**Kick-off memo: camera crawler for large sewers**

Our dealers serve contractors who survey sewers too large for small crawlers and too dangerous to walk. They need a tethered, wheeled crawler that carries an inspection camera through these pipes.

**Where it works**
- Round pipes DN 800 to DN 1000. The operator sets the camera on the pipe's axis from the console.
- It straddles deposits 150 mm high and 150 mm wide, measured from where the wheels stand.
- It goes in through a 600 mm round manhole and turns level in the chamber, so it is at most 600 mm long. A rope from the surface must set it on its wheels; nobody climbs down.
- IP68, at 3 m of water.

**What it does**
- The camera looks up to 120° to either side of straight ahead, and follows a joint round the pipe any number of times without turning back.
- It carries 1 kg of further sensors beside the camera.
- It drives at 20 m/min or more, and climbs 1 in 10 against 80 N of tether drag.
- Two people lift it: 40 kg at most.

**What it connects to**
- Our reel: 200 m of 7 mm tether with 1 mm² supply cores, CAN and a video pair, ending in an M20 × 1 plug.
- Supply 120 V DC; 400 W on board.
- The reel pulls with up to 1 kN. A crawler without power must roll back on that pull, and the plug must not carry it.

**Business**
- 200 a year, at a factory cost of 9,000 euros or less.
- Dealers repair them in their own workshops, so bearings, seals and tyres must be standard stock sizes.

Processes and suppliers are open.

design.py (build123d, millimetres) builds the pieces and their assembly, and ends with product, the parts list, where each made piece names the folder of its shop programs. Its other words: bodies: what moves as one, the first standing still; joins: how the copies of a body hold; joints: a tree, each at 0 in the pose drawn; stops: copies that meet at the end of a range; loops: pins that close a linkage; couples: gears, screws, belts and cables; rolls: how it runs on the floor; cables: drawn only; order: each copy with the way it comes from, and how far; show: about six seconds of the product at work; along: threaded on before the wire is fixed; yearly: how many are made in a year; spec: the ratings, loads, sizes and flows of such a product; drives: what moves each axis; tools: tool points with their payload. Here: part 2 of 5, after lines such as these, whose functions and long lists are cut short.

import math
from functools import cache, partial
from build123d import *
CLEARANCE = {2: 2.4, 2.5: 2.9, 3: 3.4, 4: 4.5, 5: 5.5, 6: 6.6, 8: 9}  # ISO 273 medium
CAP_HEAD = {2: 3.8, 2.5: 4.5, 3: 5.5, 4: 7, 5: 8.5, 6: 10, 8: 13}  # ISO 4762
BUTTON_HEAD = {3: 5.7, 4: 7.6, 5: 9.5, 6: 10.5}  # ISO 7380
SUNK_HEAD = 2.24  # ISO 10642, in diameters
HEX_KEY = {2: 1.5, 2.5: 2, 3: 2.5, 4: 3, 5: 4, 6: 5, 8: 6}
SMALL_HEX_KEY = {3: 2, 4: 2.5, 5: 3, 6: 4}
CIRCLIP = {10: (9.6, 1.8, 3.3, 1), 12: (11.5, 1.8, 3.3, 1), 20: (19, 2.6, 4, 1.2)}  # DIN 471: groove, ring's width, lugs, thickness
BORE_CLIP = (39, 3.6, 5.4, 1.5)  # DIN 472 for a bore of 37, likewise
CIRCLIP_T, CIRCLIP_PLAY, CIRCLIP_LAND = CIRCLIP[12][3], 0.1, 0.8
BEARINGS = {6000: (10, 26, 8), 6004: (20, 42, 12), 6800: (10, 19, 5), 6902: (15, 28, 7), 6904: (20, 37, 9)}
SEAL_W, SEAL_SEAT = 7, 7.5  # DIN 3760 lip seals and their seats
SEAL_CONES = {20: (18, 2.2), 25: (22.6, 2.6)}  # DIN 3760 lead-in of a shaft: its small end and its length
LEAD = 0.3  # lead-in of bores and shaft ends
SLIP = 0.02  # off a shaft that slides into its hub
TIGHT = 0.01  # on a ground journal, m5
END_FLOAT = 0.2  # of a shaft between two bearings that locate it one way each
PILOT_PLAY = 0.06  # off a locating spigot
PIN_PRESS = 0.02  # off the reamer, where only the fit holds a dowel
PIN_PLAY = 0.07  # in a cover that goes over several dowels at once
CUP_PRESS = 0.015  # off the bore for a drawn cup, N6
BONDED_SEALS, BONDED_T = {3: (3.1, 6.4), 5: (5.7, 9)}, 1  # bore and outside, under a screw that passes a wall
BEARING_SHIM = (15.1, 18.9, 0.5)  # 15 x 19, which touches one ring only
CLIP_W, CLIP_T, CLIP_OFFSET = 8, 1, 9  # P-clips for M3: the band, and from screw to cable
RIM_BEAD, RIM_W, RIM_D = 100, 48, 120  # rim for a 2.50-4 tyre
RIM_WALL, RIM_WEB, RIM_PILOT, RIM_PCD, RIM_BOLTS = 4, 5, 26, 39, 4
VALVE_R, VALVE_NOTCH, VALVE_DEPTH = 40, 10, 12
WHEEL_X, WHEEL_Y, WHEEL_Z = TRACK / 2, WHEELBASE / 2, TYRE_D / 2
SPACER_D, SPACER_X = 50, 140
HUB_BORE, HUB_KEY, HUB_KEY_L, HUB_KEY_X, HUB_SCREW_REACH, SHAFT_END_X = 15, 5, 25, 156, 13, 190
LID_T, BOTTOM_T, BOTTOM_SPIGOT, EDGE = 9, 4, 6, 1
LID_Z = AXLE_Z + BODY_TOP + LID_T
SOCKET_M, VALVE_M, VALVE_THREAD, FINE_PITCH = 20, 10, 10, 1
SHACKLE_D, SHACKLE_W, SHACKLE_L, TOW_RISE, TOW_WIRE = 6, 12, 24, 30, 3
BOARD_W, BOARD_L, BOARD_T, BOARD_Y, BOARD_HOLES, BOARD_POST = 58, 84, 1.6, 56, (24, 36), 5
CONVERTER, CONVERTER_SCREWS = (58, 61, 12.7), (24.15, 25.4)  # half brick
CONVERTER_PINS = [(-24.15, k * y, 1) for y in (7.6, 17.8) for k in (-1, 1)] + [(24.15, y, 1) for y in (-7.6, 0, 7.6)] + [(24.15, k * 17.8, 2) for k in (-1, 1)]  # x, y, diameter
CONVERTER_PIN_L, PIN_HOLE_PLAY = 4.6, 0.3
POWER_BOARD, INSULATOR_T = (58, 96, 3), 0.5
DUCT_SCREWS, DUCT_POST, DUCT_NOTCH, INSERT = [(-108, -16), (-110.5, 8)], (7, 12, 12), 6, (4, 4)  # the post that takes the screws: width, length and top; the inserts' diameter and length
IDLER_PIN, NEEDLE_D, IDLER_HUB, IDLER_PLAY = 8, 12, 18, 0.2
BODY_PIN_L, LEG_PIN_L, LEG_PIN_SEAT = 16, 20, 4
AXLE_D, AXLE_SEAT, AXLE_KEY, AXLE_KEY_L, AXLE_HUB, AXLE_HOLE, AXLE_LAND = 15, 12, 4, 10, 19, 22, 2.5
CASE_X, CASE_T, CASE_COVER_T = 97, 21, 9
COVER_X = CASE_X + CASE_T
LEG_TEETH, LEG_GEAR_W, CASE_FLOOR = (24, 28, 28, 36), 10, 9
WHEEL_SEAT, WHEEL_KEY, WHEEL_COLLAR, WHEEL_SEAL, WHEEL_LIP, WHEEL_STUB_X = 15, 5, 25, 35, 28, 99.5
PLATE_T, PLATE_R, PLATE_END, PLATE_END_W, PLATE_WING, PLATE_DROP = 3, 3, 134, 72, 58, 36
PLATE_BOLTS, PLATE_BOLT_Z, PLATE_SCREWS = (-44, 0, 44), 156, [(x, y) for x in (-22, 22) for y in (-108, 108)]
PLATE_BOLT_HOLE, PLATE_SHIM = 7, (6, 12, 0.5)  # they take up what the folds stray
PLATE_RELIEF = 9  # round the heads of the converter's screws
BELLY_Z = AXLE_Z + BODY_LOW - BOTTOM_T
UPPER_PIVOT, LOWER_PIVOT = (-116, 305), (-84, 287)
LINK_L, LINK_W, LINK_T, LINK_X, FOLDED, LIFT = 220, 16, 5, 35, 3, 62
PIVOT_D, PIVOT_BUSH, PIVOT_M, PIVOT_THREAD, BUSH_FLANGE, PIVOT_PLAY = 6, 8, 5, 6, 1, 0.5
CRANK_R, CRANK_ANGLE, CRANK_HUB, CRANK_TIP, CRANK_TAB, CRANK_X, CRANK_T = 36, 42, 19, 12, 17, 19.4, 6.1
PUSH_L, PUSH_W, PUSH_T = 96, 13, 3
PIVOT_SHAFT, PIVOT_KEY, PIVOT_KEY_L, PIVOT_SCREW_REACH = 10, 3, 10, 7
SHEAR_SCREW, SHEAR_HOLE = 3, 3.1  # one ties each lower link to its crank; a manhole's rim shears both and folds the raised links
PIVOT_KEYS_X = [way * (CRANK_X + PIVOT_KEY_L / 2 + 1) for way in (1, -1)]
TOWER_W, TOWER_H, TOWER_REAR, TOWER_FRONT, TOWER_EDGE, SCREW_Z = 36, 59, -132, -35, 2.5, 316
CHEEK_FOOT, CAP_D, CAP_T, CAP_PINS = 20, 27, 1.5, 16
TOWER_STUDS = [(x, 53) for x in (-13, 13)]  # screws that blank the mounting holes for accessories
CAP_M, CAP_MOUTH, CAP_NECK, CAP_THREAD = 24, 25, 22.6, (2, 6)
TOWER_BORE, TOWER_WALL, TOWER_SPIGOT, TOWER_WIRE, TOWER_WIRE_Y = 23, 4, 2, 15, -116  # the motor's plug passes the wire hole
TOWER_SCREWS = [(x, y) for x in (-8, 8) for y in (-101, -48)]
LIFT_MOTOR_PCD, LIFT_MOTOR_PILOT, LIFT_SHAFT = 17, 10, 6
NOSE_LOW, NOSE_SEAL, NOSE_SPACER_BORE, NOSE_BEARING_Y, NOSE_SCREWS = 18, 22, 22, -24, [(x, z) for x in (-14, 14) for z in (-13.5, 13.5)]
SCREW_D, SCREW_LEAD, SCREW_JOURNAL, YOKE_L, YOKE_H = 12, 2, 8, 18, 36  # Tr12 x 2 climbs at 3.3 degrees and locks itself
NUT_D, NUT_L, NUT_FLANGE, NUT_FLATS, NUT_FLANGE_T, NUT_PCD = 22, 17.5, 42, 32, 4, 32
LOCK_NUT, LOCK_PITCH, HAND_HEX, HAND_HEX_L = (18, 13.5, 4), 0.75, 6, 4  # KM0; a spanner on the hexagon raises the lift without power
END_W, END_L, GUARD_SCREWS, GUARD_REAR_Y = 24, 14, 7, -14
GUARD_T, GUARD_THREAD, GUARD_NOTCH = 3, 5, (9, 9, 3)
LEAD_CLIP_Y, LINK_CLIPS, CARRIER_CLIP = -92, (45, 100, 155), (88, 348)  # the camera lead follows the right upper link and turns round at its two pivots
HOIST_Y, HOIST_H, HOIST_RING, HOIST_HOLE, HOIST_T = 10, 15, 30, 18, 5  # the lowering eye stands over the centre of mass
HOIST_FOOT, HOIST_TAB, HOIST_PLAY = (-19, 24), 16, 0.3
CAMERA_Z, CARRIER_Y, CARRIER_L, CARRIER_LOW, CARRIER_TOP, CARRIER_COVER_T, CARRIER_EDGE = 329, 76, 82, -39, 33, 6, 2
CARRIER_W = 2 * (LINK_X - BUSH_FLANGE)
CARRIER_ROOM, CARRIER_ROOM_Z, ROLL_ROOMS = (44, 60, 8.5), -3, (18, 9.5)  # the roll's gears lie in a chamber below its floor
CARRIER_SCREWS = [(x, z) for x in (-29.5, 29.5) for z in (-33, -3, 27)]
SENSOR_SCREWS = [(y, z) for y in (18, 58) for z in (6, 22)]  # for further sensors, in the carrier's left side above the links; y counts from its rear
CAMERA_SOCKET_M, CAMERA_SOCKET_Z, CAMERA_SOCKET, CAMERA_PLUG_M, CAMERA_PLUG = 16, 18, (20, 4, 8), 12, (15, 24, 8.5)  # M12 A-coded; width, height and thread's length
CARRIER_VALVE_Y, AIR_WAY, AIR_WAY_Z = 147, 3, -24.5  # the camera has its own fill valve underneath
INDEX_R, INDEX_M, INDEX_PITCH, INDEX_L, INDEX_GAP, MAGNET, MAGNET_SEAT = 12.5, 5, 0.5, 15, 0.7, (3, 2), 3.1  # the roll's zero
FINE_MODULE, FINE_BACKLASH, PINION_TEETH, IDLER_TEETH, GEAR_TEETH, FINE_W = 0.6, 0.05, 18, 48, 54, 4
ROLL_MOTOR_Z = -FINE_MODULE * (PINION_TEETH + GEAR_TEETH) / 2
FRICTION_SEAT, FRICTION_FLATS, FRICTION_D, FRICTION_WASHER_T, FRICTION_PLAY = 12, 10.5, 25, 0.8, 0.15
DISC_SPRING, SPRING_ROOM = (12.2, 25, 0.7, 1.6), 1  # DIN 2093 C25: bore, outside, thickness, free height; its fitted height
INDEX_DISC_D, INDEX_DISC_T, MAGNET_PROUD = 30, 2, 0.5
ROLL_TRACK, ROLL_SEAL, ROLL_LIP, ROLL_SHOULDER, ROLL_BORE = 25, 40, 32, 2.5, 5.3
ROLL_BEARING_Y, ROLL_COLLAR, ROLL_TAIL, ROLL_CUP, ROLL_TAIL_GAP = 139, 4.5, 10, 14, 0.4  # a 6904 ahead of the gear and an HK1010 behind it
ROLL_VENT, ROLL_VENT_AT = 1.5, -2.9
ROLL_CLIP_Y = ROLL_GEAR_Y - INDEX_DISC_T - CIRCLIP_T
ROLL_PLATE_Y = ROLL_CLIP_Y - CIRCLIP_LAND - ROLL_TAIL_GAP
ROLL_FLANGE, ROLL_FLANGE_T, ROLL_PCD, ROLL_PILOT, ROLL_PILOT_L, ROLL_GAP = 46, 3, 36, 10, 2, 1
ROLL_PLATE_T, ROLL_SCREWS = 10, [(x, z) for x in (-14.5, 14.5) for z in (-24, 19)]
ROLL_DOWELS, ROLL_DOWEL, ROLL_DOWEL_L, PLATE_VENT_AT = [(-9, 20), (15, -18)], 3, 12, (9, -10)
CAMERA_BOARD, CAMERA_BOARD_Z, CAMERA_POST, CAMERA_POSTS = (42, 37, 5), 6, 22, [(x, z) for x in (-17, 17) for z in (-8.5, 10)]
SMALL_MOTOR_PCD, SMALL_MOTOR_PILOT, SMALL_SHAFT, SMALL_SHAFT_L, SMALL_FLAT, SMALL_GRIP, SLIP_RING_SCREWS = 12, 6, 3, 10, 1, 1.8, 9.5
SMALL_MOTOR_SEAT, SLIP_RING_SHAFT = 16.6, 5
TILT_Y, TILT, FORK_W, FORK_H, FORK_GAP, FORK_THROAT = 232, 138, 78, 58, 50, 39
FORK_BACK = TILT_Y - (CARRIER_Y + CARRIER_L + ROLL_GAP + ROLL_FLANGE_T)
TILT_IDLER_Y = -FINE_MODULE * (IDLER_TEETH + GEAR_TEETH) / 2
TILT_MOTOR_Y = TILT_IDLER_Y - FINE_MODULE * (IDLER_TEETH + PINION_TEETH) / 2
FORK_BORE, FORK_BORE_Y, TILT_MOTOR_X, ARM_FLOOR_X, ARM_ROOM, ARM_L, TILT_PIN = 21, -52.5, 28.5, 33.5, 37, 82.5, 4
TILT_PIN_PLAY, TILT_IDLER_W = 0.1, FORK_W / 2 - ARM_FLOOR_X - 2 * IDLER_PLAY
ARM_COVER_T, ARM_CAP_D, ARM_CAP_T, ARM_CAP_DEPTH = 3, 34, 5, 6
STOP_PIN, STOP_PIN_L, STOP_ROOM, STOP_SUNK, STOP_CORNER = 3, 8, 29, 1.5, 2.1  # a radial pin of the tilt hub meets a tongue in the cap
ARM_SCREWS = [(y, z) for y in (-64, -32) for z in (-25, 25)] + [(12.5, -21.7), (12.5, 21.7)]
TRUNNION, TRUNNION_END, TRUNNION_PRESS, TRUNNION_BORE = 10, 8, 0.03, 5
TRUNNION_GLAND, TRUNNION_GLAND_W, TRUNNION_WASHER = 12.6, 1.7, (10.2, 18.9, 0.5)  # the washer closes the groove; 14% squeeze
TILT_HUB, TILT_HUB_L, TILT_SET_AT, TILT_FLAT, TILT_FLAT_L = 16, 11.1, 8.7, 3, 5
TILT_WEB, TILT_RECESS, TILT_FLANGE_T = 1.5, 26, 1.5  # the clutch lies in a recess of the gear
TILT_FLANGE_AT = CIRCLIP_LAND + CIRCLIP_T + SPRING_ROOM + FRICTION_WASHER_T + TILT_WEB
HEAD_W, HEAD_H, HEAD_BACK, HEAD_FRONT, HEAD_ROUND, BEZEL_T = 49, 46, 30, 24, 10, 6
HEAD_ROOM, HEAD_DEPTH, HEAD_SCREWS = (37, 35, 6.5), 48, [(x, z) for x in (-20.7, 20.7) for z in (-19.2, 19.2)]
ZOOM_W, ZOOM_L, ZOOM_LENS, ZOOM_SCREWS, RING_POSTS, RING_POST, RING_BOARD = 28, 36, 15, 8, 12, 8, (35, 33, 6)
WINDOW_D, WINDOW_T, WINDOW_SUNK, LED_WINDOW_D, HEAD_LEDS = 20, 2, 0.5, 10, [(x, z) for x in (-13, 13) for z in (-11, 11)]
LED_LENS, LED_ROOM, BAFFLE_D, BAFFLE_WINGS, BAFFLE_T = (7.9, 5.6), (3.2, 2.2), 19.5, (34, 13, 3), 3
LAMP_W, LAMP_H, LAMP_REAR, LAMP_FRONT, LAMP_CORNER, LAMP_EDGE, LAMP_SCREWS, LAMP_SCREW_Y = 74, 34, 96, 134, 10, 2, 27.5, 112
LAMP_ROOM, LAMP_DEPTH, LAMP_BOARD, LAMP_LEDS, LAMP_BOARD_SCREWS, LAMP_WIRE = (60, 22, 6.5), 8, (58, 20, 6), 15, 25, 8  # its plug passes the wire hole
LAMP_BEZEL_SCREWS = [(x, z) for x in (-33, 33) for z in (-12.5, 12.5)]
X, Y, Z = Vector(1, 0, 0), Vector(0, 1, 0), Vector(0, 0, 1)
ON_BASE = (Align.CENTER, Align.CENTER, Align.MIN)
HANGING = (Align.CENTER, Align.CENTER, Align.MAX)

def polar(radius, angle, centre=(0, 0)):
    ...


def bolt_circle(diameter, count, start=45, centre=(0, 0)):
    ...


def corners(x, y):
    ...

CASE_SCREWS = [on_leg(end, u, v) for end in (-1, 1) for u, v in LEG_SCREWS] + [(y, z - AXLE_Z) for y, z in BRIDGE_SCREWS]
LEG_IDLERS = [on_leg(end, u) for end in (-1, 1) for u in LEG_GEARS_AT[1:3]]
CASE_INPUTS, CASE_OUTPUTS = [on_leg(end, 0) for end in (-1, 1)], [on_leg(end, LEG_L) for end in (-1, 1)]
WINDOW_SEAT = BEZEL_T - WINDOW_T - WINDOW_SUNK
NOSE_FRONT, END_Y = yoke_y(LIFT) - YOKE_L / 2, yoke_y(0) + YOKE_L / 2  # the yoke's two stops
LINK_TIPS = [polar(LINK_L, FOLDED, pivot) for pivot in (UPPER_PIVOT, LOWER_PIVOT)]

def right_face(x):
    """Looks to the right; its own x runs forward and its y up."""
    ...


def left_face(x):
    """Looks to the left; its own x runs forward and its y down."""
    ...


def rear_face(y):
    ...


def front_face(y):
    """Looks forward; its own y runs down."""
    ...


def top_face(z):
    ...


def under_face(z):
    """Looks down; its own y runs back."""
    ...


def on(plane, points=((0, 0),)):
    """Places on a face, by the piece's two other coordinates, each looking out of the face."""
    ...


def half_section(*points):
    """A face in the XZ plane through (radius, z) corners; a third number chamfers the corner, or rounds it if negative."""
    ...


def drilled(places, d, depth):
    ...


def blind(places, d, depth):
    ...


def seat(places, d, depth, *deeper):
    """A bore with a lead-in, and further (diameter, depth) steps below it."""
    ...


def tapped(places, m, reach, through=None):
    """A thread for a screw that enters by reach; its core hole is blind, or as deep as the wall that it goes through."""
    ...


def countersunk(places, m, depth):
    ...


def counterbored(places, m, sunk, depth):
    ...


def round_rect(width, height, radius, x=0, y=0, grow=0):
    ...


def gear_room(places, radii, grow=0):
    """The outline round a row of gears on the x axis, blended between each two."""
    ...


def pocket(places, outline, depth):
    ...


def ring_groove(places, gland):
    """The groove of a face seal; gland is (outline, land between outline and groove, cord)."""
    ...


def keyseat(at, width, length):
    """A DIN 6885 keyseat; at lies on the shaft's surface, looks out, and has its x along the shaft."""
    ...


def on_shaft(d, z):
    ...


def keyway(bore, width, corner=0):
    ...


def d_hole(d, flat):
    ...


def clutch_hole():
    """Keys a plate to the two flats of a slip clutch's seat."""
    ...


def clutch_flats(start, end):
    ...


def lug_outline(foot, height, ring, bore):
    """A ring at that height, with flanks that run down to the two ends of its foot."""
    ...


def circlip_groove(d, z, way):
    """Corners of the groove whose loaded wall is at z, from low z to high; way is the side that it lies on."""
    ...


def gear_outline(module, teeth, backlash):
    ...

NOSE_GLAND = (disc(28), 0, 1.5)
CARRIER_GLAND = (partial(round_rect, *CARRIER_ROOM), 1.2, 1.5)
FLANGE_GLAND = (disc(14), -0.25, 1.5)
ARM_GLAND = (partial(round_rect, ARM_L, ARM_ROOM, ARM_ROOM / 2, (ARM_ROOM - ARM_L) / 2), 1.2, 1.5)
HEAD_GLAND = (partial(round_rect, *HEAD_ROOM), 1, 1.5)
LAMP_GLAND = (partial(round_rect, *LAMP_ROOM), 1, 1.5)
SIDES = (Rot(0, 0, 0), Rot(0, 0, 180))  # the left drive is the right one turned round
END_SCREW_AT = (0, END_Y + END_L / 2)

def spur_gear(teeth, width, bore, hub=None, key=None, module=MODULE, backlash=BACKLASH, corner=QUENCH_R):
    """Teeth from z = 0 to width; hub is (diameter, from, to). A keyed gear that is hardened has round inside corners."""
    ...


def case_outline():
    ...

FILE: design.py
@cache
def make_case_cover():
    joint, high = under_face(0), SPACER_X - COVER_X - 0.5
    _, outer, width = BEARINGS[6004]
    with BuildPart() as cover:
        extrude(case_outline(), amount=CASE_COVER_T)
        chamfer(cover.edges().group_by(Axis.Z)[-1], EDGE)
        with Locations(*CASE_OUTPUTS):
            Cylinder(SPACER_D / 2, high, align=ON_BASE)
        chamfer(cover.edges().group_by(Axis.Z)[-1], EDGE / 2)
        seat(on(joint, CASE_OUTPUTS), outer, width)
        seat(on(joint.offset(-width), CASE_OUTPUTS), WHEEL_SEAL, SEAL_SEAT, (WHEEL_LIP, high - width))
        seat(on(joint, LEG_IDLERS), IDLER_PIN + PIN_PLAY, LEG_PIN_L - LEG_PIN_SEAT - (CASE_T - CASE_FLOOR) + 0.5)
        drilled(on(joint, CASE_INPUTS), AXLE_HOLE, AXLE_LAND)
        counterbored(on(top_face(CASE_COVER_T), CASE_SCREWS), 4, CASE_COVER_T - 4, CASE_COVER_T)
    return cover.part


PLATE_HALF = CASE_X - PLATE_SHIM[2]
PLATE_FLAT = PLATE_HALF - PLATE_T - PLATE_R  # where the bends begin
PLATE_CORNER = 8


def plate_outline(half):
    """The cross plate's belly, with wings that reach out to half."""
    quarter = [(PLATE_END_W / 2, PLATE_END), (PLATE_FLAT - PLATE_T, PLATE_WING), (half, PLATE_WING)]
    right = quarter + [(x, -y) for x, y in quarter[::-1]]
    with BuildSketch() as outline:
        Polygon(*[(-x, y) for x, y in right], *right[::-1], align=None)
        fillet([v for v in outline.vertices() if abs(v.Y) > PLATE_WING + 1], PLATE_CORNER)
    return outline.sketch


@cache
def make_cross_plate():
    outer = PLATE_T + PLATE_R
    with BuildPart() as wing:
        with BuildSketch(rear_face(0)):
            with Locations((PLATE_FLAT, -outer)):
                Circle(outer)
                Circle(PLATE_R, mode=Mode.SUBTRACT)
                Rectangle(outer, outer, align=Align.MIN, mode=Mode.INTERSECT)
            with Locations((PLATE_HALF, -outer)):
                Rectangle(PLATE_T, PLATE_DROP - outer, align=Align.MAX)
        extrude(amount=PLATE_WING, both=True)
        fillet(wing.edges().filter_by(Axis.X).group_by(Axis.Z)[0], PLATE_CORNER)
        drilled(on(right_face(PLATE_HALF), [(y, PLATE_BOLT_Z - BELLY_Z) for y in PLATE_BOLTS]), PLATE_BOLT_HOLE, PLATE_T)
    with BuildPart() as plate:
        extrude(plate_outline(PLATE_FLAT), amount=PLATE_T, dir=-Z)
        add([side * wing.part for side in SIDES])
        drilled(on(top_face(0), PLATE_SCREWS), CLEARANCE[4], PLATE_T)
        drilled(on(top_face(0), corners(*CONVERTER_SCREWS)), PLATE_RELIEF, PLATE_T)
    return plate.part


SPACER_L = WHEEL_X - RIM_WEB - SPACER_X


@cache
def make_hub_spacer():
    bore, pilot, end = HUB_BORE / 2, (RIM_PILOT - PILOT_PLAY) / 2, SPACER_L + 2 * RIM_WEB
    with BuildPart() as spacer:
        revolve(half_section((bore, 0, LEAD), (SPACER_D / 2, 0, 0.5), (SPACER_D / 2, SPACER_L, 0.5), (pilot, SPACER_L), (pilot, end, 0.5), (bore, end, LEAD)), Axis.Z)
        pocket(on(top_face(end)), keyway(HUB_BORE, HUB_KEY), end)
        tapped(on(top_face(SPACER_L), bolt_circle(RIM_PCD, RIM_BOLTS)), 5, 6)
    return spacer.part


def valve_notch():
    return round_rect(3 * VALVE_NOTCH, VALVE_NOTCH, VALVE_NOTCH / 2, VALVE_R + VALVE_NOTCH)


@cache
def make_rim_half():
    bead, wide = RIM_BEAD / 2, RIM_W / 2
    outside = [(RIM_PILOT / 2, 0, LEAD), (bead, 0, 0.5), (bead, wide), (RIM_D / 2, wide, -1.5), (RIM_D / 2, wide + RIM_WALL, -1.5)]
    with BuildPart() as rim:
        revolve(half_section(*outside, (bead - RIM_WALL, wide + RIM_WALL, -3), (bead - RIM_WALL, RIM_WEB, -1), (RIM_PILOT / 2, RIM_WEB, LEAD)), Axis.Z)
        drilled(on(top_face(RIM_WEB), bolt_circle(RIM_PCD, RIM_BOLTS)), CLEARANCE[5], RIM_WEB)
        pocket(on(under_face(0)), valve_notch(), VALVE_DEPTH)
    return rim.part


# ================================================================ lift
SCREW_H = SCREW_Z - LID_Z  # the screw's axis above the lid
NOSE_TOP = TOWER_H - SCREW_H
LIFT_MOTOR_Y = TOWER_FRONT - TOWER_WALL
PIVOT_SHAFT_BUSH = PIVOT_SHAFT + 2


@cache
def make_lift_housing():
    rear, front, half = rear_face(TOWER_REAR), front_face(TOWER_FRONT), CARRIER_W / 2
    pivot, axis = (UPPER_PIVOT[0], UPPER_PIVOT[1] - LID_Z), [(0, SCREW_H)]
    with BuildPart() as housing:
        with BuildSketch(rear) as section:
            Rectangle(TOWER_W, TOWER_H, align=(Align.CENTER, Align.MIN))
            chamfer(section.vertices().group_by(Axis.Y)[-1], TOWER_EDGE)
        extrude(amount=TOWER_REAR - TOWER_FRONT)
        with BuildSketch(right_face(0)):  # cheeks for the upper links
            with Locations(pivot):
                Circle(LINK_W / 2)
            Polygon((pivot[0] - CHEEK_FOOT / 2, 0), (pivot[0] + CHEEK_FOOT / 2, 0), polar(LINK_W / 2, 10, pivot), polar(LINK_W / 2, 170, pivot), align=None)
        extrude(amount=half, both=True)
        with Locations(*on(front, axis)):
            Cylinder((BEARINGS[6000][1] - PILOT_PLAY) / 2, TOWER_SPIGOT, align=ON_BASE)
        chamfer(housing.edges().group_by(Axis.Y)[-1], LEAD)
        seat(on(rear, axis), CAP_MOUTH, CAP_THREAD[0], (CAP_M, CAP_THREAD[1] + 2 * FINE_PITCH), (TOWER_BORE, LIFT_MOTOR_Y - TOWER_REAR))
        drilled(on(front.offset(TOWER_SPIGOT), axis), LIFT_MOTOR_PILOT, TOWER_SPIGOT + TOWER_WALL)
        drilled(on(front.offset(TOWER_SPIGOT), bolt_circle(LIFT_MOTOR_PCD, 4, centre=axis[0])), CLEARANCE[2], TOWER_SPIGOT + TOWER_WALL)
        tapped(on(front, [(x, SCREW_H + z) for x, z in NOSE_SCREWS]), 3, 6)
        drilled(on(right_face(TOWER_W / 2), [(LOWER_PIVOT[0], LOWER_PIVOT[1] - LID_Z)]), PIVOT_SHAFT_BUSH, TOWER_W)
        tapped(on(right_face(half), [pivot]) + on(left_face(-half), [pivot]), PIVOT_M, PIVOT_THREAD)
        tapped(on(under_face(0), TOWER_SCREWS), 4, 7)
        drilled(on(under_face(0), [(0, TOWER_WIRE_Y)]), TOWER_WIRE, SCREW_H)
        tapped(on(rear, TOWER_STUDS), 3, 6)
        tapped(on(top_face(TOWER_H), [(GUARD_SCREWS, LEAD_CLIP_Y)]), 3, 4)
    return housing.part


@cache
def make_housing_cap():
    neck, end = CAP_THREAD
    with BuildPart() as cap:
        revolve(half_section((0, CAP_T), (CAP_D / 2, CAP_T, 0.5), (CAP_D / 2, 0), (CAP_NECK / 2, 0), (CAP_NECK / 2, -neck), (CAP_M / 2, -neck), (CAP_M / 2, -end, 0.7), (0, -end)), Axis.Z)
        blind(on(top_face(CAP_T), bolt_circle(CAP_PINS, 2, 0)), 2.5, 3)  # for a pin spanner
    return cap.part


NOSE_L = NOSE_FRONT - TOWER_FRONT
NOSE_GRIP = 19  # under the heads of its screws
GUARD_HOLES = [(k * GUARD_SCREWS, y) for y in (GUARD_REAR_Y, END_SCREW_AT[1]) for k in (-1, 1)]


@cache
def make_bearing_block():
    _, outer, width = BEARINGS[6000]
    shoulder = NOSE_BEARING_Y + width - TOWER_FRONT
    with BuildPart() as block:
        with BuildSketch(rear_face(0)) as section:
            with Locations((0, (NOSE_TOP - NOSE_LOW) / 2)):
                Rectangle(TOWER_W, NOSE_TOP + NOSE_LOW)
            chamfer(section.vertices().group_by(Axis.Y)[-1], TOWER_EDGE)
        extrude(amount=-NOSE_L)
        seat(on(rear_face(0)), outer, shoulder)
        seat(on(rear_face(shoulder)), NOSE_SEAL, SEAL_W, (SCREW_D + 4, NOSE_L - shoulder))
        ring_groove(on(rear_face(0)), NOSE_GLAND)
        counterbored(on(front_face(NOSE_L), NOSE_SCREWS), 3, NOSE_L - NOSE_GRIP, NOSE_L)
        tapped(on(top_face(NOSE_TOP), [(x, y - TOWER_FRONT) for x, y in GUARD_HOLES[:2]]), 3, GUARD_THREAD)
    return block.part


@cache
def make_bearing_spacer():
    """Holds the bearing's outer ring against its shoulder."""
    bore, outside, length = NOSE_SPACER_BORE / 2, (BEARINGS[6000][1] - PILOT_PLAY) / 2, NOSE_BEARING_Y - TOWER_FRONT - TOWER_SPIGOT
    with BuildPart() as spacer:
        revolve(half_section((bore, 0), (outside, 0, LEAD), (outside, length, LEAD), (bore, length)), Axis.Z)
    return spacer.part


@cache
def make_end_block():
    with BuildPart() as block:
        Box(END_W, END_L, TOWER_H, align=ON_BASE)
        seat(on(front_face(END_L / 2), [(0, SCREW_H)]), SCREW_JOURNAL + 2, END_L)
        tapped(on(under_face(0)), 4, 7)
        tapped(on(top_face(TOWER_H), [(x, 0) for x, _ in GUARD_HOLES[2:]]), 3, GUARD_THREAD)
    return block.part


def guard_outline():
    front = END_Y + END_L
    with BuildSketch() as outline:
        add(round_rect(TOWER_W - 2 * TOWER_EDGE, front - TOWER_FRONT, 3, 0, (front + TOWER_FRONT) / 2))
        with Locations((0, HOIST_Y)):
            Rectangle(HOIST_T + HOIST_PLAY, HOIST_TAB + HOIST_PLAY, mode=Mode.SUBTRACT)
        with Locations((0, front)):
            RectangleRounded(*GUARD_NOTCH, mode=Mode.SUBTRACT)
    return outline.sketch


def hoist_outline():
    with BuildSketch() as outline:
        add(lug_outline(HOIST_FOOT, HOIST_H, HOIST_RING, HOIST_HOLE))
        Rectangle(HOIST_TAB, GUARD_T - HOIST_PLAY, align=(Align.CENTER, Align.MAX))
    return outline.sketch


@cache
def make_lowering_eye():
    """The crawler passes a manhole's cover nose first; a rope hooked in here then levels it, and it lands on its wheels."""
    with BuildPart() as eye:
        extrude(hoist_outline(), amount=HOIST_T)
    return eye.part


@cache
def make_screw_guard():
    with BuildPart() as guard:
        extrude(guard_outline(), amount=GUARD_T)
        drilled(on(top_face(GUARD_T), GUARD_HOLES), CLEARANCE[3], GUARD_T)
    return guard.part


PUSH_X = CRANK_X + CRANK_T  # the faces that the push links' bushes run on
NUT_HOLES = [*bolt_circle(NUT_PCD, 2, 30), *bolt_circle(NUT_PCD, 2, -30)]


@cache
def make_yoke():
    """The camera's weight presses it against the nut's flange, which makes up its length."""
    front, length = front_face(YOKE_L / 2 - NUT_FLANGE_T), YOKE_L - NUT_FLANGE_T
    with BuildPart() as yoke:
        with BuildSketch(front) as section:
            Rectangle(2 * PUSH_X, YOKE_H)
            chamfer(section.vertices(), 6)
        extrude(amount=-length)
        seat(on(front), NUT_D, length)
        tapped(on(front, NUT_HOLES), 4, 8)
        tapped(on(right_face(PUSH_X)) + on(left_face(-PUSH_X)), PIVOT_M, PIVOT_THREAD)
        drilled(on(under_face(-YOKE_H / 2)), 4, YOKE_H / 2)
    return yoke.part


@cache
def make_pivot_shaft():
    half, radius = LINK_X + LINK_T, (PIVOT_SHAFT - SLIP) / 2
    with BuildPart() as shaft:
        revolve(half_section((0, -half), (radius, -half, 0.5), (radius, half, 0.5), (0, half)), Axis.Z)
        for z in PIVOT_KEYS_X:
            keyseat(on_shaft(PIVOT_SHAFT, z), PIVOT_KEY, PIVOT_KEY_L)
        tapped(on(top_face(half)) + on(under_face(-half)), 4, PIVOT_SCREW_REACH)
    return shaft.part


def lever(length, near, far):
    """The outline round two eyes of these diameters, the first at the origin and the second on x."""
    slope = math.degrees(math.acos((near - far) / (2 * length)))
    with BuildSketch() as outline:
        Circle(near / 2)
        with Locations((length, 0)):
            Circle(far / 2)
        Polygon(polar(near / 2, -slope), polar(far / 2, -slope, (length, 0)), polar(far / 2, slope, (length, 0)), polar(near / 2, slope), align=None)
    return outline.sketch


@cache
def make_right_crank():
    width, tip = LINK_X - CRANK_X, polar(CRANK_R, CRANK_ANGLE)
    web = Vector(*tip) - Vector(CRANK_TAB, 0)
    with BuildPart() as crank:
        extrude(lever(CRANK_TAB, CRANK_HUB, CRANK_TIP), amount=width)
        with BuildSketch():
            add(lever(CRANK_R, CRANK_HUB, CRANK_TIP), rotation=CRANK_ANGLE)
            add(Pos(CRANK_TAB, 0) * lever(web.length, CRANK_TIP, CRANK_TIP).rotate(Axis.Z, math.degrees(math.atan2(web.Y, web.X))))
        extrude(amount=CRANK_T)
        seat(on(top_face(width)), PIVOT_SHAFT, width)
        pocket(on(top_face(width)), keyway(PIVOT_SHAFT, PIVOT_KEY), width)
        drilled(on(top_face(CRANK_T), [tip]), PIVOT_M, CRANK_T)
        tapped(on(top_face(width), [(CRANK_TAB, 0)]), SHEAR_SCREW, 7)
    return crank.part


@cache
def make_left_crank():
    with BuildPart() as crank:
        add(make_right_crank())
        mirror(about=Plane.XY, mode=Mode.REPLACE)
    return crank.part


def link(outline, thickness, *holes):
    with BuildPart() as plate:
        extrude(outline, amount=thickness)
        for x, d in holes:
            drilled(on(top_face(thickness), [(x, 0)]), d, thickness)
    return plate.part


@cache
def make_upper_link():
    return link(lever(LINK_L, LINK_W, LINK_W), LINK_T, (0, PIVOT_BUSH), (LINK_L, PIVOT_BUSH), *[(x, 3) for x in LINK_CLIPS])


@cache
def make_lower_link():
    return link(lever(LINK_L, CRANK_HUB, LINK_W), LINK_T, (0, PIVOT_SHAFT), (CRANK_TAB, SHEAR_HOLE), (LINK_L, PIVOT_BUSH))


@cache
def make_push_link():
    return link(lever(PUSH_L, PUSH_W, PUSH_W), PUSH_T, (0, PIVOT_BUSH), (PUSH_L, PIVOT_BUSH))


# ================================================================ camera carrier and lamp
def carrier_outline():
    with BuildSketch() as outline:
        with Locations((0, (CARRIER_TOP + CARRIER_LOW) / 2)):
            RectangleRounded(CARRIER_W, CARRIER_TOP - CARRIER_LOW, CARRIER_EDGE)
    return outline.sketch


BORE_CLIP_Y = ROLL_BEARING_Y + BEARINGS[6904][2]
LAMP_HOLES = [(k * LAMP_SCREWS, LAMP_SCREW_Y) for k in (-1, 1)]


@cache
def make_carrier():
    """The ball bearing goes in from the front, so a knock on the head ends on a shoulder of the carrier itself."""
    depth, chamber = ROLL_PLATE_Y - CARRIER_Y, ROLL_BEARING_Y - ROLL_SHOULDER - CARRIER_Y
    rear, floor, front, top = rear_face(0), rear_face(depth), front_face(CARRIER_L), top_face(CARRIER_TOP)
    pivots, wire = [(y - CARRIER_Y, z - CAMERA_Z) for y, z in LINK_TIPS], [(0, LAMP_SCREW_Y - CARRIER_Y)]
    with BuildPart() as carrier:
        extrude(rear * carrier_outline(), amount=-CARRIER_L)
        chamfer(carrier.edges().group_by(Axis.Y)[-1], EDGE)
        pocket(on(rear, [(0, CARRIER_ROOM_Z)]), round_rect(*CARRIER_ROOM), depth)
        pocket([floor.location * Rot(0, 0, -90)], gear_room((0, -ROLL_MOTOR_Z), ROLL_ROOMS), chamber - depth)
        ring_groove(on(rear, [(0, CARRIER_ROOM_Z)]), CARRIER_GLAND)
        tapped(on(rear, CARRIER_SCREWS), 3, 6)
        seat(on(front), ROLL_SEAL, SEAL_W)
        seat(on(front.offset(-SEAL_W)), BEARINGS[6904][1], CARRIER_L - SEAL_W - chamber - ROLL_SHOULDER, (ROLL_LIP, CARRIER_L - SEAL_W - chamber))
        drilled(on(rear_face(BORE_CLIP_Y - CARRIER_Y)), BORE_CLIP[0], BORE_CLIP[3] + CIRCLIP_PLAY)
        tapped(on(floor, ROLL_SCREWS), 3, 6)
        blind(on(floor, ROLL_DOWELS), ROLL_DOWEL - PIN_PRESS, ROLL_DOWEL_L / 2 + 1)
        tapped(on(right_face(CARRIER_W / 2), [(CARRIER_CLIP[0] - CARRIER_Y, CARRIER_CLIP[1] - CAMERA_Z)]), 3, 4)
        tapped(on(right_face(CARRIER_W / 2), pivots) + on(left_face(-CARRIER_W / 2), pivots), PIVOT_M, PIVOT_THREAD)
        tapped(on(left_face(-CARRIER_W / 2), SENSOR_SCREWS), 4, 6)
        tapped(on(top, [(x, y - CARRIER_Y) for x, y in LAMP_HOLES]), 4, 7)
        drilled(on(top, wire), LAMP_WIRE, CARRIER_TOP)
        ring_groove(on(top, wire), FLANGE_GLAND)
        tapped(on(under_face(CARRIER_LOW), [(0, CARRIER_VALVE_Y - CARRIER_Y)]), VALVE_M, VALVE_THREAD)
        drilled(on(rear_face(chamber), [(0, AIR_WAY_Z)]), AIR_WAY, CARRIER_VALVE_Y - CARRIER_Y - chamber)
    return carrier.part


@cache
def make_carrier_cover():
    outside = top_face(CARRIER_COVER_T)
    with BuildPart() as cover:
        extrude(carrier_outline(), amount=CARRIER_COVER_T)
        chamfer(cover.edges().group_by(Axis.Z)[-1], EDGE / 2)
        countersunk(on(outside, CARRIER_SCREWS), 3, CARRIER_COVER_T)
        drilled(on(outside, [(0, CAMERA_SOCKET_Z)]), CAMERA_SOCKET_M, CARRIER_COVER_T)
    return cover.part


SMALL_MOTOR_HOLES = bolt_circle(SMALL_MOTOR_PCD, 2, 0)
SLIP_RING_HOLES = bolt_circle(2 * SLIP_RING_SCREWS, 2, 0)


@cache
def make_roll_plate():
    """Two dowels locate it. The seats of the shaft's rear bearing and of the motor are bored with theirs, and that sets the mesh."""
    top = top_face(ROLL_PLATE_T)
    with BuildPart() as plate:
        extrude(round_rect(*CARRIER_ROOM, 0, CARRIER_ROOM_Z, grow=-0.2), amount=ROLL_PLATE_T)
        seat(on(top), ROLL_CUP - CUP_PRESS, ROLL_PLATE_T)
        drilled(on(top, [(0, ROLL_MOTOR_Z)]), SMALL_MOTOR_SEAT, ROLL_PLATE_T - SMALL_GRIP)
        drilled(on(top, [(0, ROLL_MOTOR_Z)]), SMALL_MOTOR_PILOT, ROLL_PLATE_T)
        drilled(on(under_face(0), [(x, ROLL_MOTOR_Z + z) for x, z in SMALL_MOTOR_HOLES]), CLEARANCE[2], SMALL_GRIP)
        seat(on(under_face(0), ROLL_DOWELS), ROLL_DOWEL + SLIP, ROLL_PLATE_T)
        drilled(on(top, ROLL_SCREWS + [PLATE_VENT_AT]), CLEARANCE[3], ROLL_PLATE_T)
        drilled(on(top, CAMERA_POSTS), 3, ROLL_PLATE_T)
        tapped(on(top, SLIP_RING_HOLES), 2.5, 4)
        drilled(on(top, [(0, INDEX_R)]), INDEX_M, ROLL_PLATE_T)
    return plate.part


ROLL_CLIP_AT = ROLL_CLIP_Y - ROLL_BEARING_Y
ROLL_FLATS = (ROLL_CLIP_AT - CIRCLIP_LAND, -ROLL_COLLAR - SPRING_ROOM / 2)
ROLL_FLANGE_AT = CARRIER_Y + CARRIER_L + ROLL_GAP - ROLL_BEARING_Y

@cache
def make_roll_shaft():
    """z runs forward from the ball bearing's rear face. It is hardened for its seal and its needles, which at 54 HRC keep 70% of their rating and carry 40 N; a cone leads the lips onto their track."""
    (bore, _, width), (cone, cone_l) = BEARINGS[6904], SEAL_CONES[ROLL_TRACK]
    seat_r, tail, journal, pilot = (FRICTION_SEAT - SLIP) / 2, ROLL_TAIL / 2, (bore + TIGHT) / 2, (ROLL_PILOT - PILOT_PLAY) / 2
    step, face = ROLL_FLATS[0], ROLL_FLANGE_AT + ROLL_FLANGE_T
    rear = [(ROLL_BORE / 2, step - ROLL_PLATE_T), (tail, step - ROLL_PLATE_T, LEAD), (tail, step), (seat_r, step, 0.2), *circlip_groove(FRICTION_SEAT, ROLL_CLIP_AT, 1)]
    groove = circlip_groove(bore, 0, -1)[1:3]
    collar = [(seat_r, -ROLL_COLLAR), (journal, -ROLL_COLLAR, LEAD), (journal, groove[0][1]), *groove, (journal, 0), (journal, width)]
    track = [(cone / 2, width), (ROLL_TRACK / 2, width + cone_l), (ROLL_TRACK / 2, ROLL_FLANGE_AT), (ROLL_FLANGE / 2, ROLL_FLANGE_AT, LEAD), (ROLL_FLANGE / 2, face, LEAD)]
    with BuildPart() as shaft:
        revolve(half_section(*rear, *collar, *track, (pilot, face), (pilot, face + ROLL_PILOT_L, LEAD), (ROLL_BORE / 2, face + ROLL_PILOT_L)), Axis.Z)
        clutch_flats(*ROLL_FLATS)
        drilled([on_shaft(bore, ROLL_VENT_AT)], ROLL_VENT, bore / 2)
        countersunk(on(under_face(ROLL_FLANGE_AT), bolt_circle(ROLL_PCD, 4)), 3, ROLL_FLANGE_T)
    return shaft.part


def fine_gear(teeth, width, bore):
    return spur_gear(teeth, width, bore, module=FINE_MODULE, backlash=FINE_BACKLASH)


@cache
def make_roll_gear():
    return fine_gear(GEAR_TEETH, FINE_W, FRICTION_SEAT)


def friction_outline(d):
    with BuildSketch() as outline:
        Circle(d / 2)
        add(clutch_hole(), mode=Mode.SUBTRACT)
    return outline.sketch


@cache
def make_friction_washer():
    with BuildPart() as washer:
        extrude(friction_outline(FRICTION_D), amount=FRICTION_WASHER_T)
    return washer.part


@cache
def make_index_disc():
    """The roll clutch's rear face. It carries the magnet, so the zero stays with the fork when the gear slips."""
    with BuildPart() as plate:
        extrude(friction_outline(INDEX_DISC_D), amount=INDEX_DISC_T)
        drilled(on(top_face(INDEX_DISC_T), [(0, -INDEX_R)]), MAGNET_SEAT, INDEX_DISC_T)
    return plate.part


@cache
def make_camera_pinion():
    with BuildPart() as pinion:
        extrude(gear_outline(FINE_MODULE, PINION_TEETH, FINE_BACKLASH), amount=FINE_W, dir=Z)
        pocket(on(top_face(FINE_W)), d_hole(SMALL_SHAFT + 2 * SLIP, SMALL_FLAT + SLIP), FINE_W)
    return pinion.part


@cache
def make_tilt_idler():
    return fine_gear(IDLER_TEETH, TILT_IDLER_W, TILT_PIN + TILT_PIN_PLAY)


@cache
def make_tilt_gear():
    with BuildPart() as gear:
        add(fine_gear(GEAR_TEETH, FINE_W, FRICTION_SEAT))
        drilled(on(under_face(0)), TILT_RECESS, FINE_W - TILT_WEB)
    return gear.part


TILT_FLATS = (0, TILT_FLANGE_AT - TILT_WEB + 0.2)


@cache
def make_tilt_hub():
    """z runs outward from the bearing's inner ring. It carries the stop pin, so the stops still guard the wires when the gear slips."""
    bore, seat_r, back = TRUNNION_END / 2, (FRICTION_SEAT - SLIP) / 2, TILT_FLANGE_AT + TILT_FLANGE_T
    barrel = [(bore, 0, LEAD), (seat_r, 0, 0.2), *circlip_groove(FRICTION_SEAT, CIRCLIP_LAND, 1), (seat_r, TILT_FLANGE_AT)]
    with BuildPart() as hub:
        revolve(half_section(*barrel, (FRICTION_D / 2, TILT_FLANGE_AT), (FRICTION_D / 2, back), (TILT_HUB / 2, back), (TILT_HUB / 2, TILT_HUB_L, 0.2), (bore, TILT_HUB_L, LEAD)), Axis.Z)
        clutch_flats(*TILT_FLATS)
        for side, d in zip(SIDES, (3, STOP_PIN - PIN_PRESS)):
            drilled([side * on_shaft(TILT_HUB, TILT_SET_AT)], d, TILT_HUB / 2)
    return hub.part


LAMP_BOARD_HOLES = [(k * LAMP_BOARD_SCREWS, 0) for k in (-1, 1)]
LAMP_GRIP = 28  # under the heads of its screws


@cache
def make_lamp_housing():
    """The origin is the middle of its front face."""
    front, length, wire = front_face(0), LAMP_FRONT - LAMP_REAR, LAMP_FRONT - LAMP_SCREW_Y
    with BuildPart() as lamp:
        with BuildSketch() as plan:
            Rectangle(LAMP_W, length, align=(Align.CENTER, Align.MAX))
            fillet(plan.vertices().group_by(Axis.Y)[0], LAMP_CORNER)
        extrude(amount=LAMP_H / 2, both=True)
        chamfer(lamp.edges().group_by(Axis.Z)[-1].filter_by(lambda e: e.center().Y < -1), LAMP_EDGE)
        pocket(on(front), round_rect(*LAMP_ROOM), LAMP_DEPTH)
        ring_groove(on(front), LAMP_GLAND)
        tapped(on(front, LAMP_BEZEL_SCREWS), 2.5, 5)
        tapped(on(front_face(-LAMP_DEPTH), LAMP_BOARD_HOLES), 2.5, 4.5)
        blind(on(front), LAMP_WIRE + 1, wire + LAMP_WIRE)
        drilled(on(under_face(-LAMP_H / 2), [(0, -wire)]), LAMP_WIRE, LAMP_H / 2)
        counterbored(on(top_face(LAMP_H / 2), [(x, -wire) for x, _ in LAMP_HOLES]), 4, LAMP_H - LAMP_GRIP, LAMP_H)
    return lamp.part


def bezel(outline, screws, *windows):
    outside = top_face(BEZEL_T)
    with BuildPart() as plate:
        extrude(outline, amount=BEZEL_T)
        chamfer(plate.edges().group_by(Axis.Z)[-1], EDGE / 2)
        counterbored(on(outside, screws), 2.5, BEZEL_T - 3, BEZEL_T)
        for d, aperture, places in windows:
            drilled(on(outside, places), d + 0.1, BEZEL_T - WINDOW_SEAT)
            drilled(on(outside, places), aperture, BEZEL_T)
    return plate.part


LAMP_WINDOWS = [(k * LAMP_LEDS, 0) for k in (-1, 1)]


@cache
def make_lamp_bezel():
    with BuildSketch() as outline:
        Rectangle(LAMP_W, LAMP_H)
        chamfer(outline.vertices().group_by(Axis.Y)[-1], LAMP_EDGE)
    return bezel(outline.sketch, LAMP_BEZEL_SCREWS, (WINDOW_D, WINDOW_D - 2, LAMP_WINDOWS))


# ================================================================ fork and head; the origin lies on the tilt axis
def arm_outline():
    with BuildSketch() as outline:
        Circle(FORK_H / 2)
        Rectangle(FORK_BACK, FORK_H, align=(Align.MAX, Align.CENTER))
    return outline.sketch


TILT_MOTOR_HOLES = [(TILT_MOTOR_Y, x) for x, _ in SMALL_MOTOR_HOLES]
TRUNNION_SEAT = BEARINGS[6800][2] + BEARING_SHIM[2] + TRUNNION_WASHER[2]  # all three, and the O-ring behind them, come out to the side


@cache
def make_fork():
    half, rear, wall = FORK_W / 2, rear_face(-FORK_BACK), ARM_FLOOR_X - TILT_MOTOR_X
    with BuildPart() as fork:
        extrude(right_face(0) * arm_outline(), amount=half, both=True)
        with Locations((0, -FORK_THROAT, 0)):
            Box(FORK_GAP, 2 * FORK_H, 2 * FORK_H, align=(Align.CENTER, Align.MIN, Align.CENTER), mode=Mode.SUBTRACT)
        for face in (right_face(half), left_face(-half)):
            floor = face.offset(ARM_FLOOR_X - half)
            pocket(on(face), ARM_GLAND[0](), half - ARM_FLOOR_X)
            ring_groove(on(face), ARM_GLAND)
            tapped(on(face, ARM_SCREWS), 3, 5)
            seat(on(floor), BEARINGS[6800][1], TRUNNION_SEAT, (TRUNNION_GLAND, TRUNNION_SEAT + TRUNNION_GLAND_W), (TRUNNION_WASHER[0], ARM_FLOOR_X - FORK_GAP / 2))
        floor = right_face(ARM_FLOOR_X)
        drilled(on(left_face(-half), [(FORK_BORE_Y, 0)]), FORK_BORE, half + TILT_MOTOR_X)
        drilled(on(floor, [(TILT_MOTOR_Y, 0)]), SMALL_MOTOR_PILOT, wall)
        counterbored(on(floor, TILT_MOTOR_HOLES), 2, wall - SMALL_GRIP, wall)
        blind(on(floor, [(TILT_IDLER_Y, 0)]), TILT_PIN - PIN_PRESS, 6)
        seat(on(rear), ROLL_PILOT, ROLL_PILOT_L + 0.5, (ROLL_BORE + 2, FORK_BACK + FORK_BORE_Y))
        ring_groove(on(rear), FLANGE_GLAND)
        tapped(on(rear, bolt_circle(ROLL_PCD, 4)), 3, 5)
    return fork.part


def stop_room():
    """The two flanks of the tongue in it are the tilt's stops."""
    apex = (STOP_PIN / 2 / math.sin(math.radians(TILT)), 0)
    with BuildSketch() as room:
        Circle(STOP_ROOM / 2)
        Polygon(apex, polar(STOP_ROOM, TILT - 180, apex), polar(STOP_ROOM, 180 - TILT, apex), align=None, mode=Mode.SUBTRACT)
        fillet(room.vertices().group_by(Axis.X)[-1], STOP_CORNER)
        Circle(TILT_HUB / 2 + 0.6)
    return room.sketch


@cache
def make_arm_cover():
    with BuildPart() as cover:
        extrude(arm_outline(), amount=ARM_COVER_T)
        Cylinder(ARM_CAP_D / 2, ARM_COVER_T + ARM_CAP_T, align=ON_BASE)
        chamfer(cover.edges().group_by(Axis.Z)[-1], EDGE)
        pocket(on(under_face(0)), stop_room(), ARM_CAP_DEPTH)
        drilled(on(under_face(0)), STOP_ROOM + 1, STOP_SUNK)
        countersunk(on(top_face(ARM_COVER_T), ARM_SCREWS), 3, ARM_COVER_T)
    return cover.part


TRUNNION_X, TILT_GEAR_X, TRUNNION_CLIP_X = HEAD_ROOM[0] / 2 + 0.2, ARM_FLOOR_X + TILT_FLANGE_AT - FINE_W, ARM_FLOOR_X + END_FLOAT / 2


def trunnion_outline():
    """The press seat leads with a plain land; next to its shoulder it is knurled. The bearing slides on the journal."""
    press = (TRUNNION_END + TRUNNION_PRESS) / 2
    return [(press, TRUNNION_X, LEAD), (press, HEAD_W / 2), ((TRUNNION - SLIP) / 2, HEAD_W / 2, LEAD)]


@cache
def make_drive_trunnion():
    radius, step, end = (TRUNNION_END - SLIP) / 2, ARM_FLOOR_X - END_FLOAT, ARM_FLOOR_X + TILT_HUB_L
    with BuildPart() as trunnion:
        revolve(half_section((0, TRUNNION_X), *trunnion_outline(), ((TRUNNION - SLIP) / 2, step, 0.5), (radius, step), (radius, end, LEAD), (0, end)), Axis.Z)
        with Locations((TILT_FLAT, 0, end - TILT_FLAT_L)):
            Box(TRUNNION, TRUNNION, TILT_HUB_L, align=(Align.MIN, Align.CENTER, Align.MIN), mode=Mode.SUBTRACT)
    return trunnion.part


@cache
def make_wire_trunnion():
    bore, end = TRUNNION_BORE / 2, TRUNNION_CLIP_X + AXLE_LAND
    outer_end = [*circlip_groove(TRUNNION, TRUNNION_CLIP_X + CIRCLIP_T, -1), ((TRUNNION - SLIP) / 2, end, 0.5), (bore, end, LEAD)]
    with BuildPart() as trunnion:
        revolve(half_section((bore, TRUNNION_X, LEAD), *trunnion_outline(), *outer_end), Axis.Z)
    return trunnion.part


ZOOM_HOLES = bolt_circle(2 * ZOOM_SCREWS, 2, 0)
RING_HOLES = [(0, k * RING_POSTS) for k in (-1, 1)]


@cache
def make_head():
    front, wall = front_face(HEAD_FRONT), (HEAD_W - HEAD_ROOM[0]) / 2
    with BuildPart() as head:
        with BuildSketch(right_face(0)) as side:
            with Locations(((HEAD_FRONT - HEAD_BACK) / 2, 0)):
                Rectangle(HEAD_FRONT + HEAD_BACK, HEAD_H)
            fillet(side.vertices().group_by(Axis.X)[0], HEAD_ROUND)
        extrude(amount=HEAD_W / 2, both=True)
        pocket(on(front), round_rect(*HEAD_ROOM), HEAD_DEPTH)
        ring_groove(on(front), HEAD_GLAND)
        tapped(on(front, HEAD_SCREWS), 2.5, 5)
        seat(on(right_face(HEAD_W / 2)) + on(left_face(-HEAD_W / 2)), TRUNNION_END, wall)
        drilled(on(rear_face(-HEAD_BACK), ZOOM_HOLES), CLEARANCE[3], HEAD_BACK + HEAD_FRONT - HEAD_DEPTH)
    return head.part


@cache
def make_head_bezel():
    with BuildSketch() as outline:
        Rectangle(HEAD_W, HEAD_H)
    return bezel(outline.sketch, HEAD_SCREWS, (WINDOW_D, ZOOM_LENS + 1, [(0, 0)]), (LED_WINDOW_D, LED_LENS[0] + 0.1, HEAD_LEDS))


def baffle_outline():
    with BuildSketch() as outline:
        Circle(BAFFLE_D / 2)
        RectangleRounded(*BAFFLE_WINGS)
    return outline.sketch


@cache
def make_light_baffle():
    """A black heat-conducting pad, squeezed by a fifth: it shuts the LEDs off from the lens and leads their heat to the bezel."""
    with BuildPart() as baffle:
        extrude(baffle_outline(), amount=BAFFLE_T)
        drilled(on(top_face(BAFFLE_T)), ZOOM_LENS, BAFFLE_T)
    return baffle.part


# ================================================================ boards, bare
BOARDS = {  # outline, then (diameter, places) of the holes
    "Drive board": ((BOARD_W, BOARD_L, 3), (3.2, corners(*BOARD_HOLES))),
    "Control board": ((BOARD_W, BOARD_L, 3), (3.2, corners(*BOARD_HOLES))),
    "Camera board": (CAMERA_BOARD, (3.2, [(x, z - CAMERA_BOARD_Z) for x, z in CAMERA_POSTS]), (SLIP_RING_SHAFT, [(0, -CAMERA_BOARD_Z)])),
    "Lamp board": (LAMP_BOARD, (2.7, LAMP_BOARD_HOLES)),
    "Ring board": (RING_BOARD, (2.2, RING_HOLES), (ZOOM_LENS + 1, [(0, 0)])),
    "Power board": (POWER_BOARD, (3.2, corners(*CONVERTER_SCREWS))),
}


BOARD_END = BOARD_L / 2
SOCKETS = {  # the middle of each socket's mouth, on its board
    "Drive board": {
        "supply": (0, BOARD_END), "right motor": (13, BOARD_END), "left motor": (-13, BOARD_END), "link": (22, -4),
        "lift motor": (-12, -BOARD_END), "beacon": (0, -BOARD_END), "rear lamp": (8, -BOARD_END), "left clutch": (16, -BOARD_END),
    },
    "Control board": {
        "rear camera": (-16, -BOARD_END), "tether": (-5.5, -BOARD_END), "upper limit": (4.5, -BOARD_END), "link": (14.5, -BOARD_END),
        "lower limit": (0, -6), "camera lead": (18, 20), "right clutch": (-15, BOARD_END),
    },
    "Camera board": {"camera lead": (0, 14), "lamp": (0, 8), "slip ring": (0, 1), "roll motor": (0, -14)},
    "Lamp board": {"lamp": (0, 0)},
    "Ring board": {"ring light": (-14, 0)},
    "Power board": {"tether": (-14, POWER_BOARD[1] / 2), "supply": (14, -POWER_BOARD[1] / 2)},
}


def board(name):
    outline, *holes = BOARDS[name]
    with BuildPart() as laminate:
        extrude(round_rect(*outline), amount=BOARD_T)
        for d, places in holes:
            drilled(on(top_face(BOARD_T), places), d, BOARD_T)
    return laminate.part


def make_drive_board():
    pegs = [(SOCKETS["Drive board"][name][0], BOARD_END - 4.6) for name in ("supply", "right motor", "left motor")]  # of Micro-Fit sockets
    with BuildPart() as laminate:
        add(board("Drive board"))
        drilled(on(top_face(BOARD_T), pegs), 3, BOARD_T)
    return laminate.part


def make_power_board():
    with BuildPart() as laminate:
        add(board("Power board"))
        for x, y, d in CONVERTER_PINS:
            drilled(on(top_face(BOARD_T), [(x, y)]), d + PIN_HOLE_PLAY, BOARD_T)
    return laminate.part


def make_control_board():
    return board("Control board")


def make_camera_board():
    return board("Camera board")


def make_lamp_board():
    return board("Lamp board")


def make_ring_board():
    return board("Ring board")


# ================================================================ bought: fasteners, bearings, seals
def hex_socket(z, across, depth):
    with BuildSketch() as hexagon:
        RegularPolygon(across / 2, 6, major_radius=False)
    pocket(on(top_face(z)), hexagon.sketch, depth)


def hexagon(across, z, height):
    with BuildSketch() as outline:
        RegularPolygon(across / 2, 6, major_radius=False)
    extrude(top_face(z) * outline.sketch, amount=height)


def turned(*points):
    with BuildPart() as part:
        revolve(half_section(*points), Axis.Z)
    return part.part


def tube(bore, outside, length):
    return turned((bore / 2, 0), (outside / 2, 0), (outside / 2, length), (bore / 2, length))


def socket_screw(m, length, head, top, key):
    with BuildPart() as screw:
        revolve(half_section((0, -length), (m / 2, -length, 0.12 * m), *head, (0, top)), Axis.Z)
        hex_socket(top, key, 0.45 * m)
    return screw.part


@cache
def make_cap_screw(m, length):
    return socket_screw(m, length, [(m / 2, 0), (CAP_HEAD[m] / 2, 0), (CAP_HEAD[m] / 2, m, 0.1 * m)], m, HEX_KEY[m])


@cache
def make_countersunk_screw(m, length):
    return socket_screw(m, length, [(m / 2, (1 - SUNK_HEAD) * m / 2), (SUNK_HEAD * m / 2, 0)], 0, SMALL_HEX_KEY[m])


@cache
def make_button_screw(m, length):
    rim, top = BUTTON_HEAD[m] / 2, 0.55 * m
    return socket_screw(m, length, [(m / 2, 0), (rim, 0), (rim, 0.08 * m), (0.7 * rim, top, -0.4 * m)], top, SMALL_HEX_KEY[m])


@cache
def make_set_screw(m, length):
    return socket_screw(m, length, [(m / 2, 0)], 0, m / 2)


@cache
def make_shoulder_screw(plate):
    """Short shoulder screw, for a bushed link of that thickness."""
    shoulder, radius = plate + BUSH_FLANGE + PIVOT_PLAY, (PIVOT_D - 2 * SLIP) / 2
    return socket_screw(PIVOT_M, PIVOT_THREAD, [(PIVOT_M / 2, 0), (radius, 0), (radius, shoulder), (5, shoulder), (5, shoulder + 4, 0.4)], shoulder + 4, 3)


def make_lock_nut():
    """KM0; its narrow face lies on z = 0."""
    (outside, face, width), bore = LOCK_NUT, BEARINGS[6000][0] / 2
    with BuildPart() as nut:
        revolve(half_section((bore, 0), (face / 2, 0), (outside / 2, 1.3), (outside / 2, width), (bore, width)), Axis.Z)
        with PolarLocations(outside / 2, 4):
            Box(4, 3, width, align=ON_BASE, mode=Mode.SUBTRACT)
    return nut.part


@cache
def make_cable_clip(d):
    """The origin lies under its screw; the cable runs along y."""
    with BuildPart() as clip:
        with BuildSketch(rear_face(0)):
            Rectangle(CLIP_OFFSET, 2 * CLIP_T, align=Align.MIN)
            with Locations((CLIP_OFFSET, d / 2 + CLIP_T)):
                Circle(d / 2 + CLIP_T)
                Circle(d / 2, mode=Mode.SUBTRACT)
        extrude(amount=CLIP_W / 2, both=True)
        Cylinder(CLIP_W / 2, 2 * CLIP_T, align=ON_BASE)
        drilled(on(under_face(0)), CLEARANCE[3], 2 * CLIP_T)
    return clip.part


SHACKLE_LEG = (SHACKLE_W + SHACKLE_D) / 2


def make_shackle():
    """Its pin lies along x, and it pulls along z."""
    bend = SHACKLE_D / 2 + SHACKLE_L - SHACKLE_W / 2
    with BuildPart() as bow:
        with BuildSketch(top_face(bend)):
            with Locations((SHACKLE_LEG, 0)):
                Circle(0.45 * SHACKLE_D)
        revolve(axis=Axis((0, 0, bend), -Y), revolution_arc=180)
        with Locations((SHACKLE_LEG, 0), (-SHACKLE_LEG, 0)):
            Cylinder(0.45 * SHACKLE_D, bend, align=ON_BASE)
            Cylinder(SHACKLE_D, SHACKLE_D, rotation=(0, 90, 0))
        drilled(on(right_face(SHACKLE_W)), SHACKLE_D, 2 * SHACKLE_W)
    return bow.part


def make_shackle_pin():
    radius, half = SHACKLE_D / 2, SHACKLE_W / 2 + SHACKLE_D
    return turned((0, -half), (radius, -half, 0.5), (radius, half), (1.5 * radius, half), (1.5 * radius, half + 5, 1), (0, half + 5))


def make_magnet():
    radius, height = MAGNET[0] / 2, MAGNET[1]
    return turned((0, 0), (radius, 0, 0.15), (radius, height, 0.15), (0, height))


@cache
def make_washer(bore, outside, thickness):
    return tube(bore, outside, thickness)


@cache
def make_bonded_ring(m):
    bore, outside = BONDED_SEALS[m]
    return tube((bore + outside) / 2, outside, BONDED_T)


@cache
def make_bonded_lip(m):
    """Free, it stands 0.15 out of its steel ring on each side."""
    bore, outside = BONDED_SEALS[m]
    r, web, low, high = bore / 2, (bore + outside) / 4 - 0.01, -0.15, BONDED_T + 0.15
    crest = (r + web) / 2
    return turned((r, 0.3 * BONDED_T), (crest - 0.1, low), (crest + 0.1, low), (web, 0), (web, BONDED_T), (crest + 0.1, high), (crest - 0.1, high), (r, 0.7 * BONDED_T))


@cache
def make_standoff(m, length, stud):
    with BuildPart() as post:
        hexagon(CAP_HEAD[m], 0, length)
        Cylinder(m / 2, stud, align=HANGING)
        drilled(on(top_face(length)), m, min(length - 1, 2.5 * m))
    return post.part


@cache
def make_dowel_pin(d, length, thread=0):
    with BuildPart() as pin:
        revolve(half_section((0, 0), (d / 2, 0, 0.05 * d), (d / 2, length, 0.05 * d), (0, length)), Axis.Z)
        if thread:
            blind(on(under_face(0)), thread, d)
    return pin.part


@cache
def make_key(width, length):
    with BuildPart() as key:
        extrude(round_rect(length, width, width / 2), amount=width)
        chamfer(key.edges().group_by(Axis.Z)[-1], 0.2)
    return key.part


@cache
def make_circlip(d):
    groove, width, lug, thickness = CIRCLIP[d]
    with BuildPart() as ring:
        with BuildSketch():
            with Locations((0, 0.2 * width)):
                Circle(groove / 2 + 0.8 * width)
            Rectangle(10, groove, align=(Align.CENTER, Align.MAX))
            Circle(groove / 2 + lug, mode=Mode.INTERSECT)
            Circle(groove / 2, mode=Mode.SUBTRACT)
            Rectangle(3.3, groove, align=(Align.CENTER, Align.MAX), mode=Mode.SUBTRACT)
        extrude(amount=thickness)
    return ring.part


def make_bore_circlip():
    groove, width, lug, thickness = BORE_CLIP
    with BuildPart() as ring:
        with BuildSketch():
            Circle(groove / 2)
            with Locations((0, -0.2 * width)):
                Circle(groove / 2 - 0.8 * width, mode=Mode.SUBTRACT)
            Rectangle(18, groove, align=(Align.CENTER, Align.MAX))
            Circle(groove / 2, mode=Mode.INTERSECT)
            Circle(groove / 2 - lug, mode=Mode.SUBTRACT)
            Rectangle(8, groove, align=(Align.CENTER, Align.MAX), mode=Mode.SUBTRACT)
        extrude(amount=thickness)
    return ring.part


def make_disc_spring():
    """Its inner edge bears on z = 0. Its room is 0.6 lower than it is when free; it is drawn 0.15 into what it presses on at each side."""
    (bore, outside, thickness, _), low, high = DISC_SPRING, -0.15, SPRING_ROOM + 0.15
    return turned((bore / 2, low), (outside / 2, high - thickness), (outside / 2, high), (bore / 2, low + thickness))


def make_insert():
    knurl, length = INSERT
    return turned((1.5, -length), (knurl / 2, -length), (knurl / 2, 0), (1.5, 0))


@cache
def make_inner_ring(number):
    bore, outside, width = BEARINGS[number]
    rim = (bore + 0.32 * (outside - bore)) / 2
    return turned((bore / 2, 0, LEAD), (rim, 0), (rim, width), (bore / 2, width, LEAD))
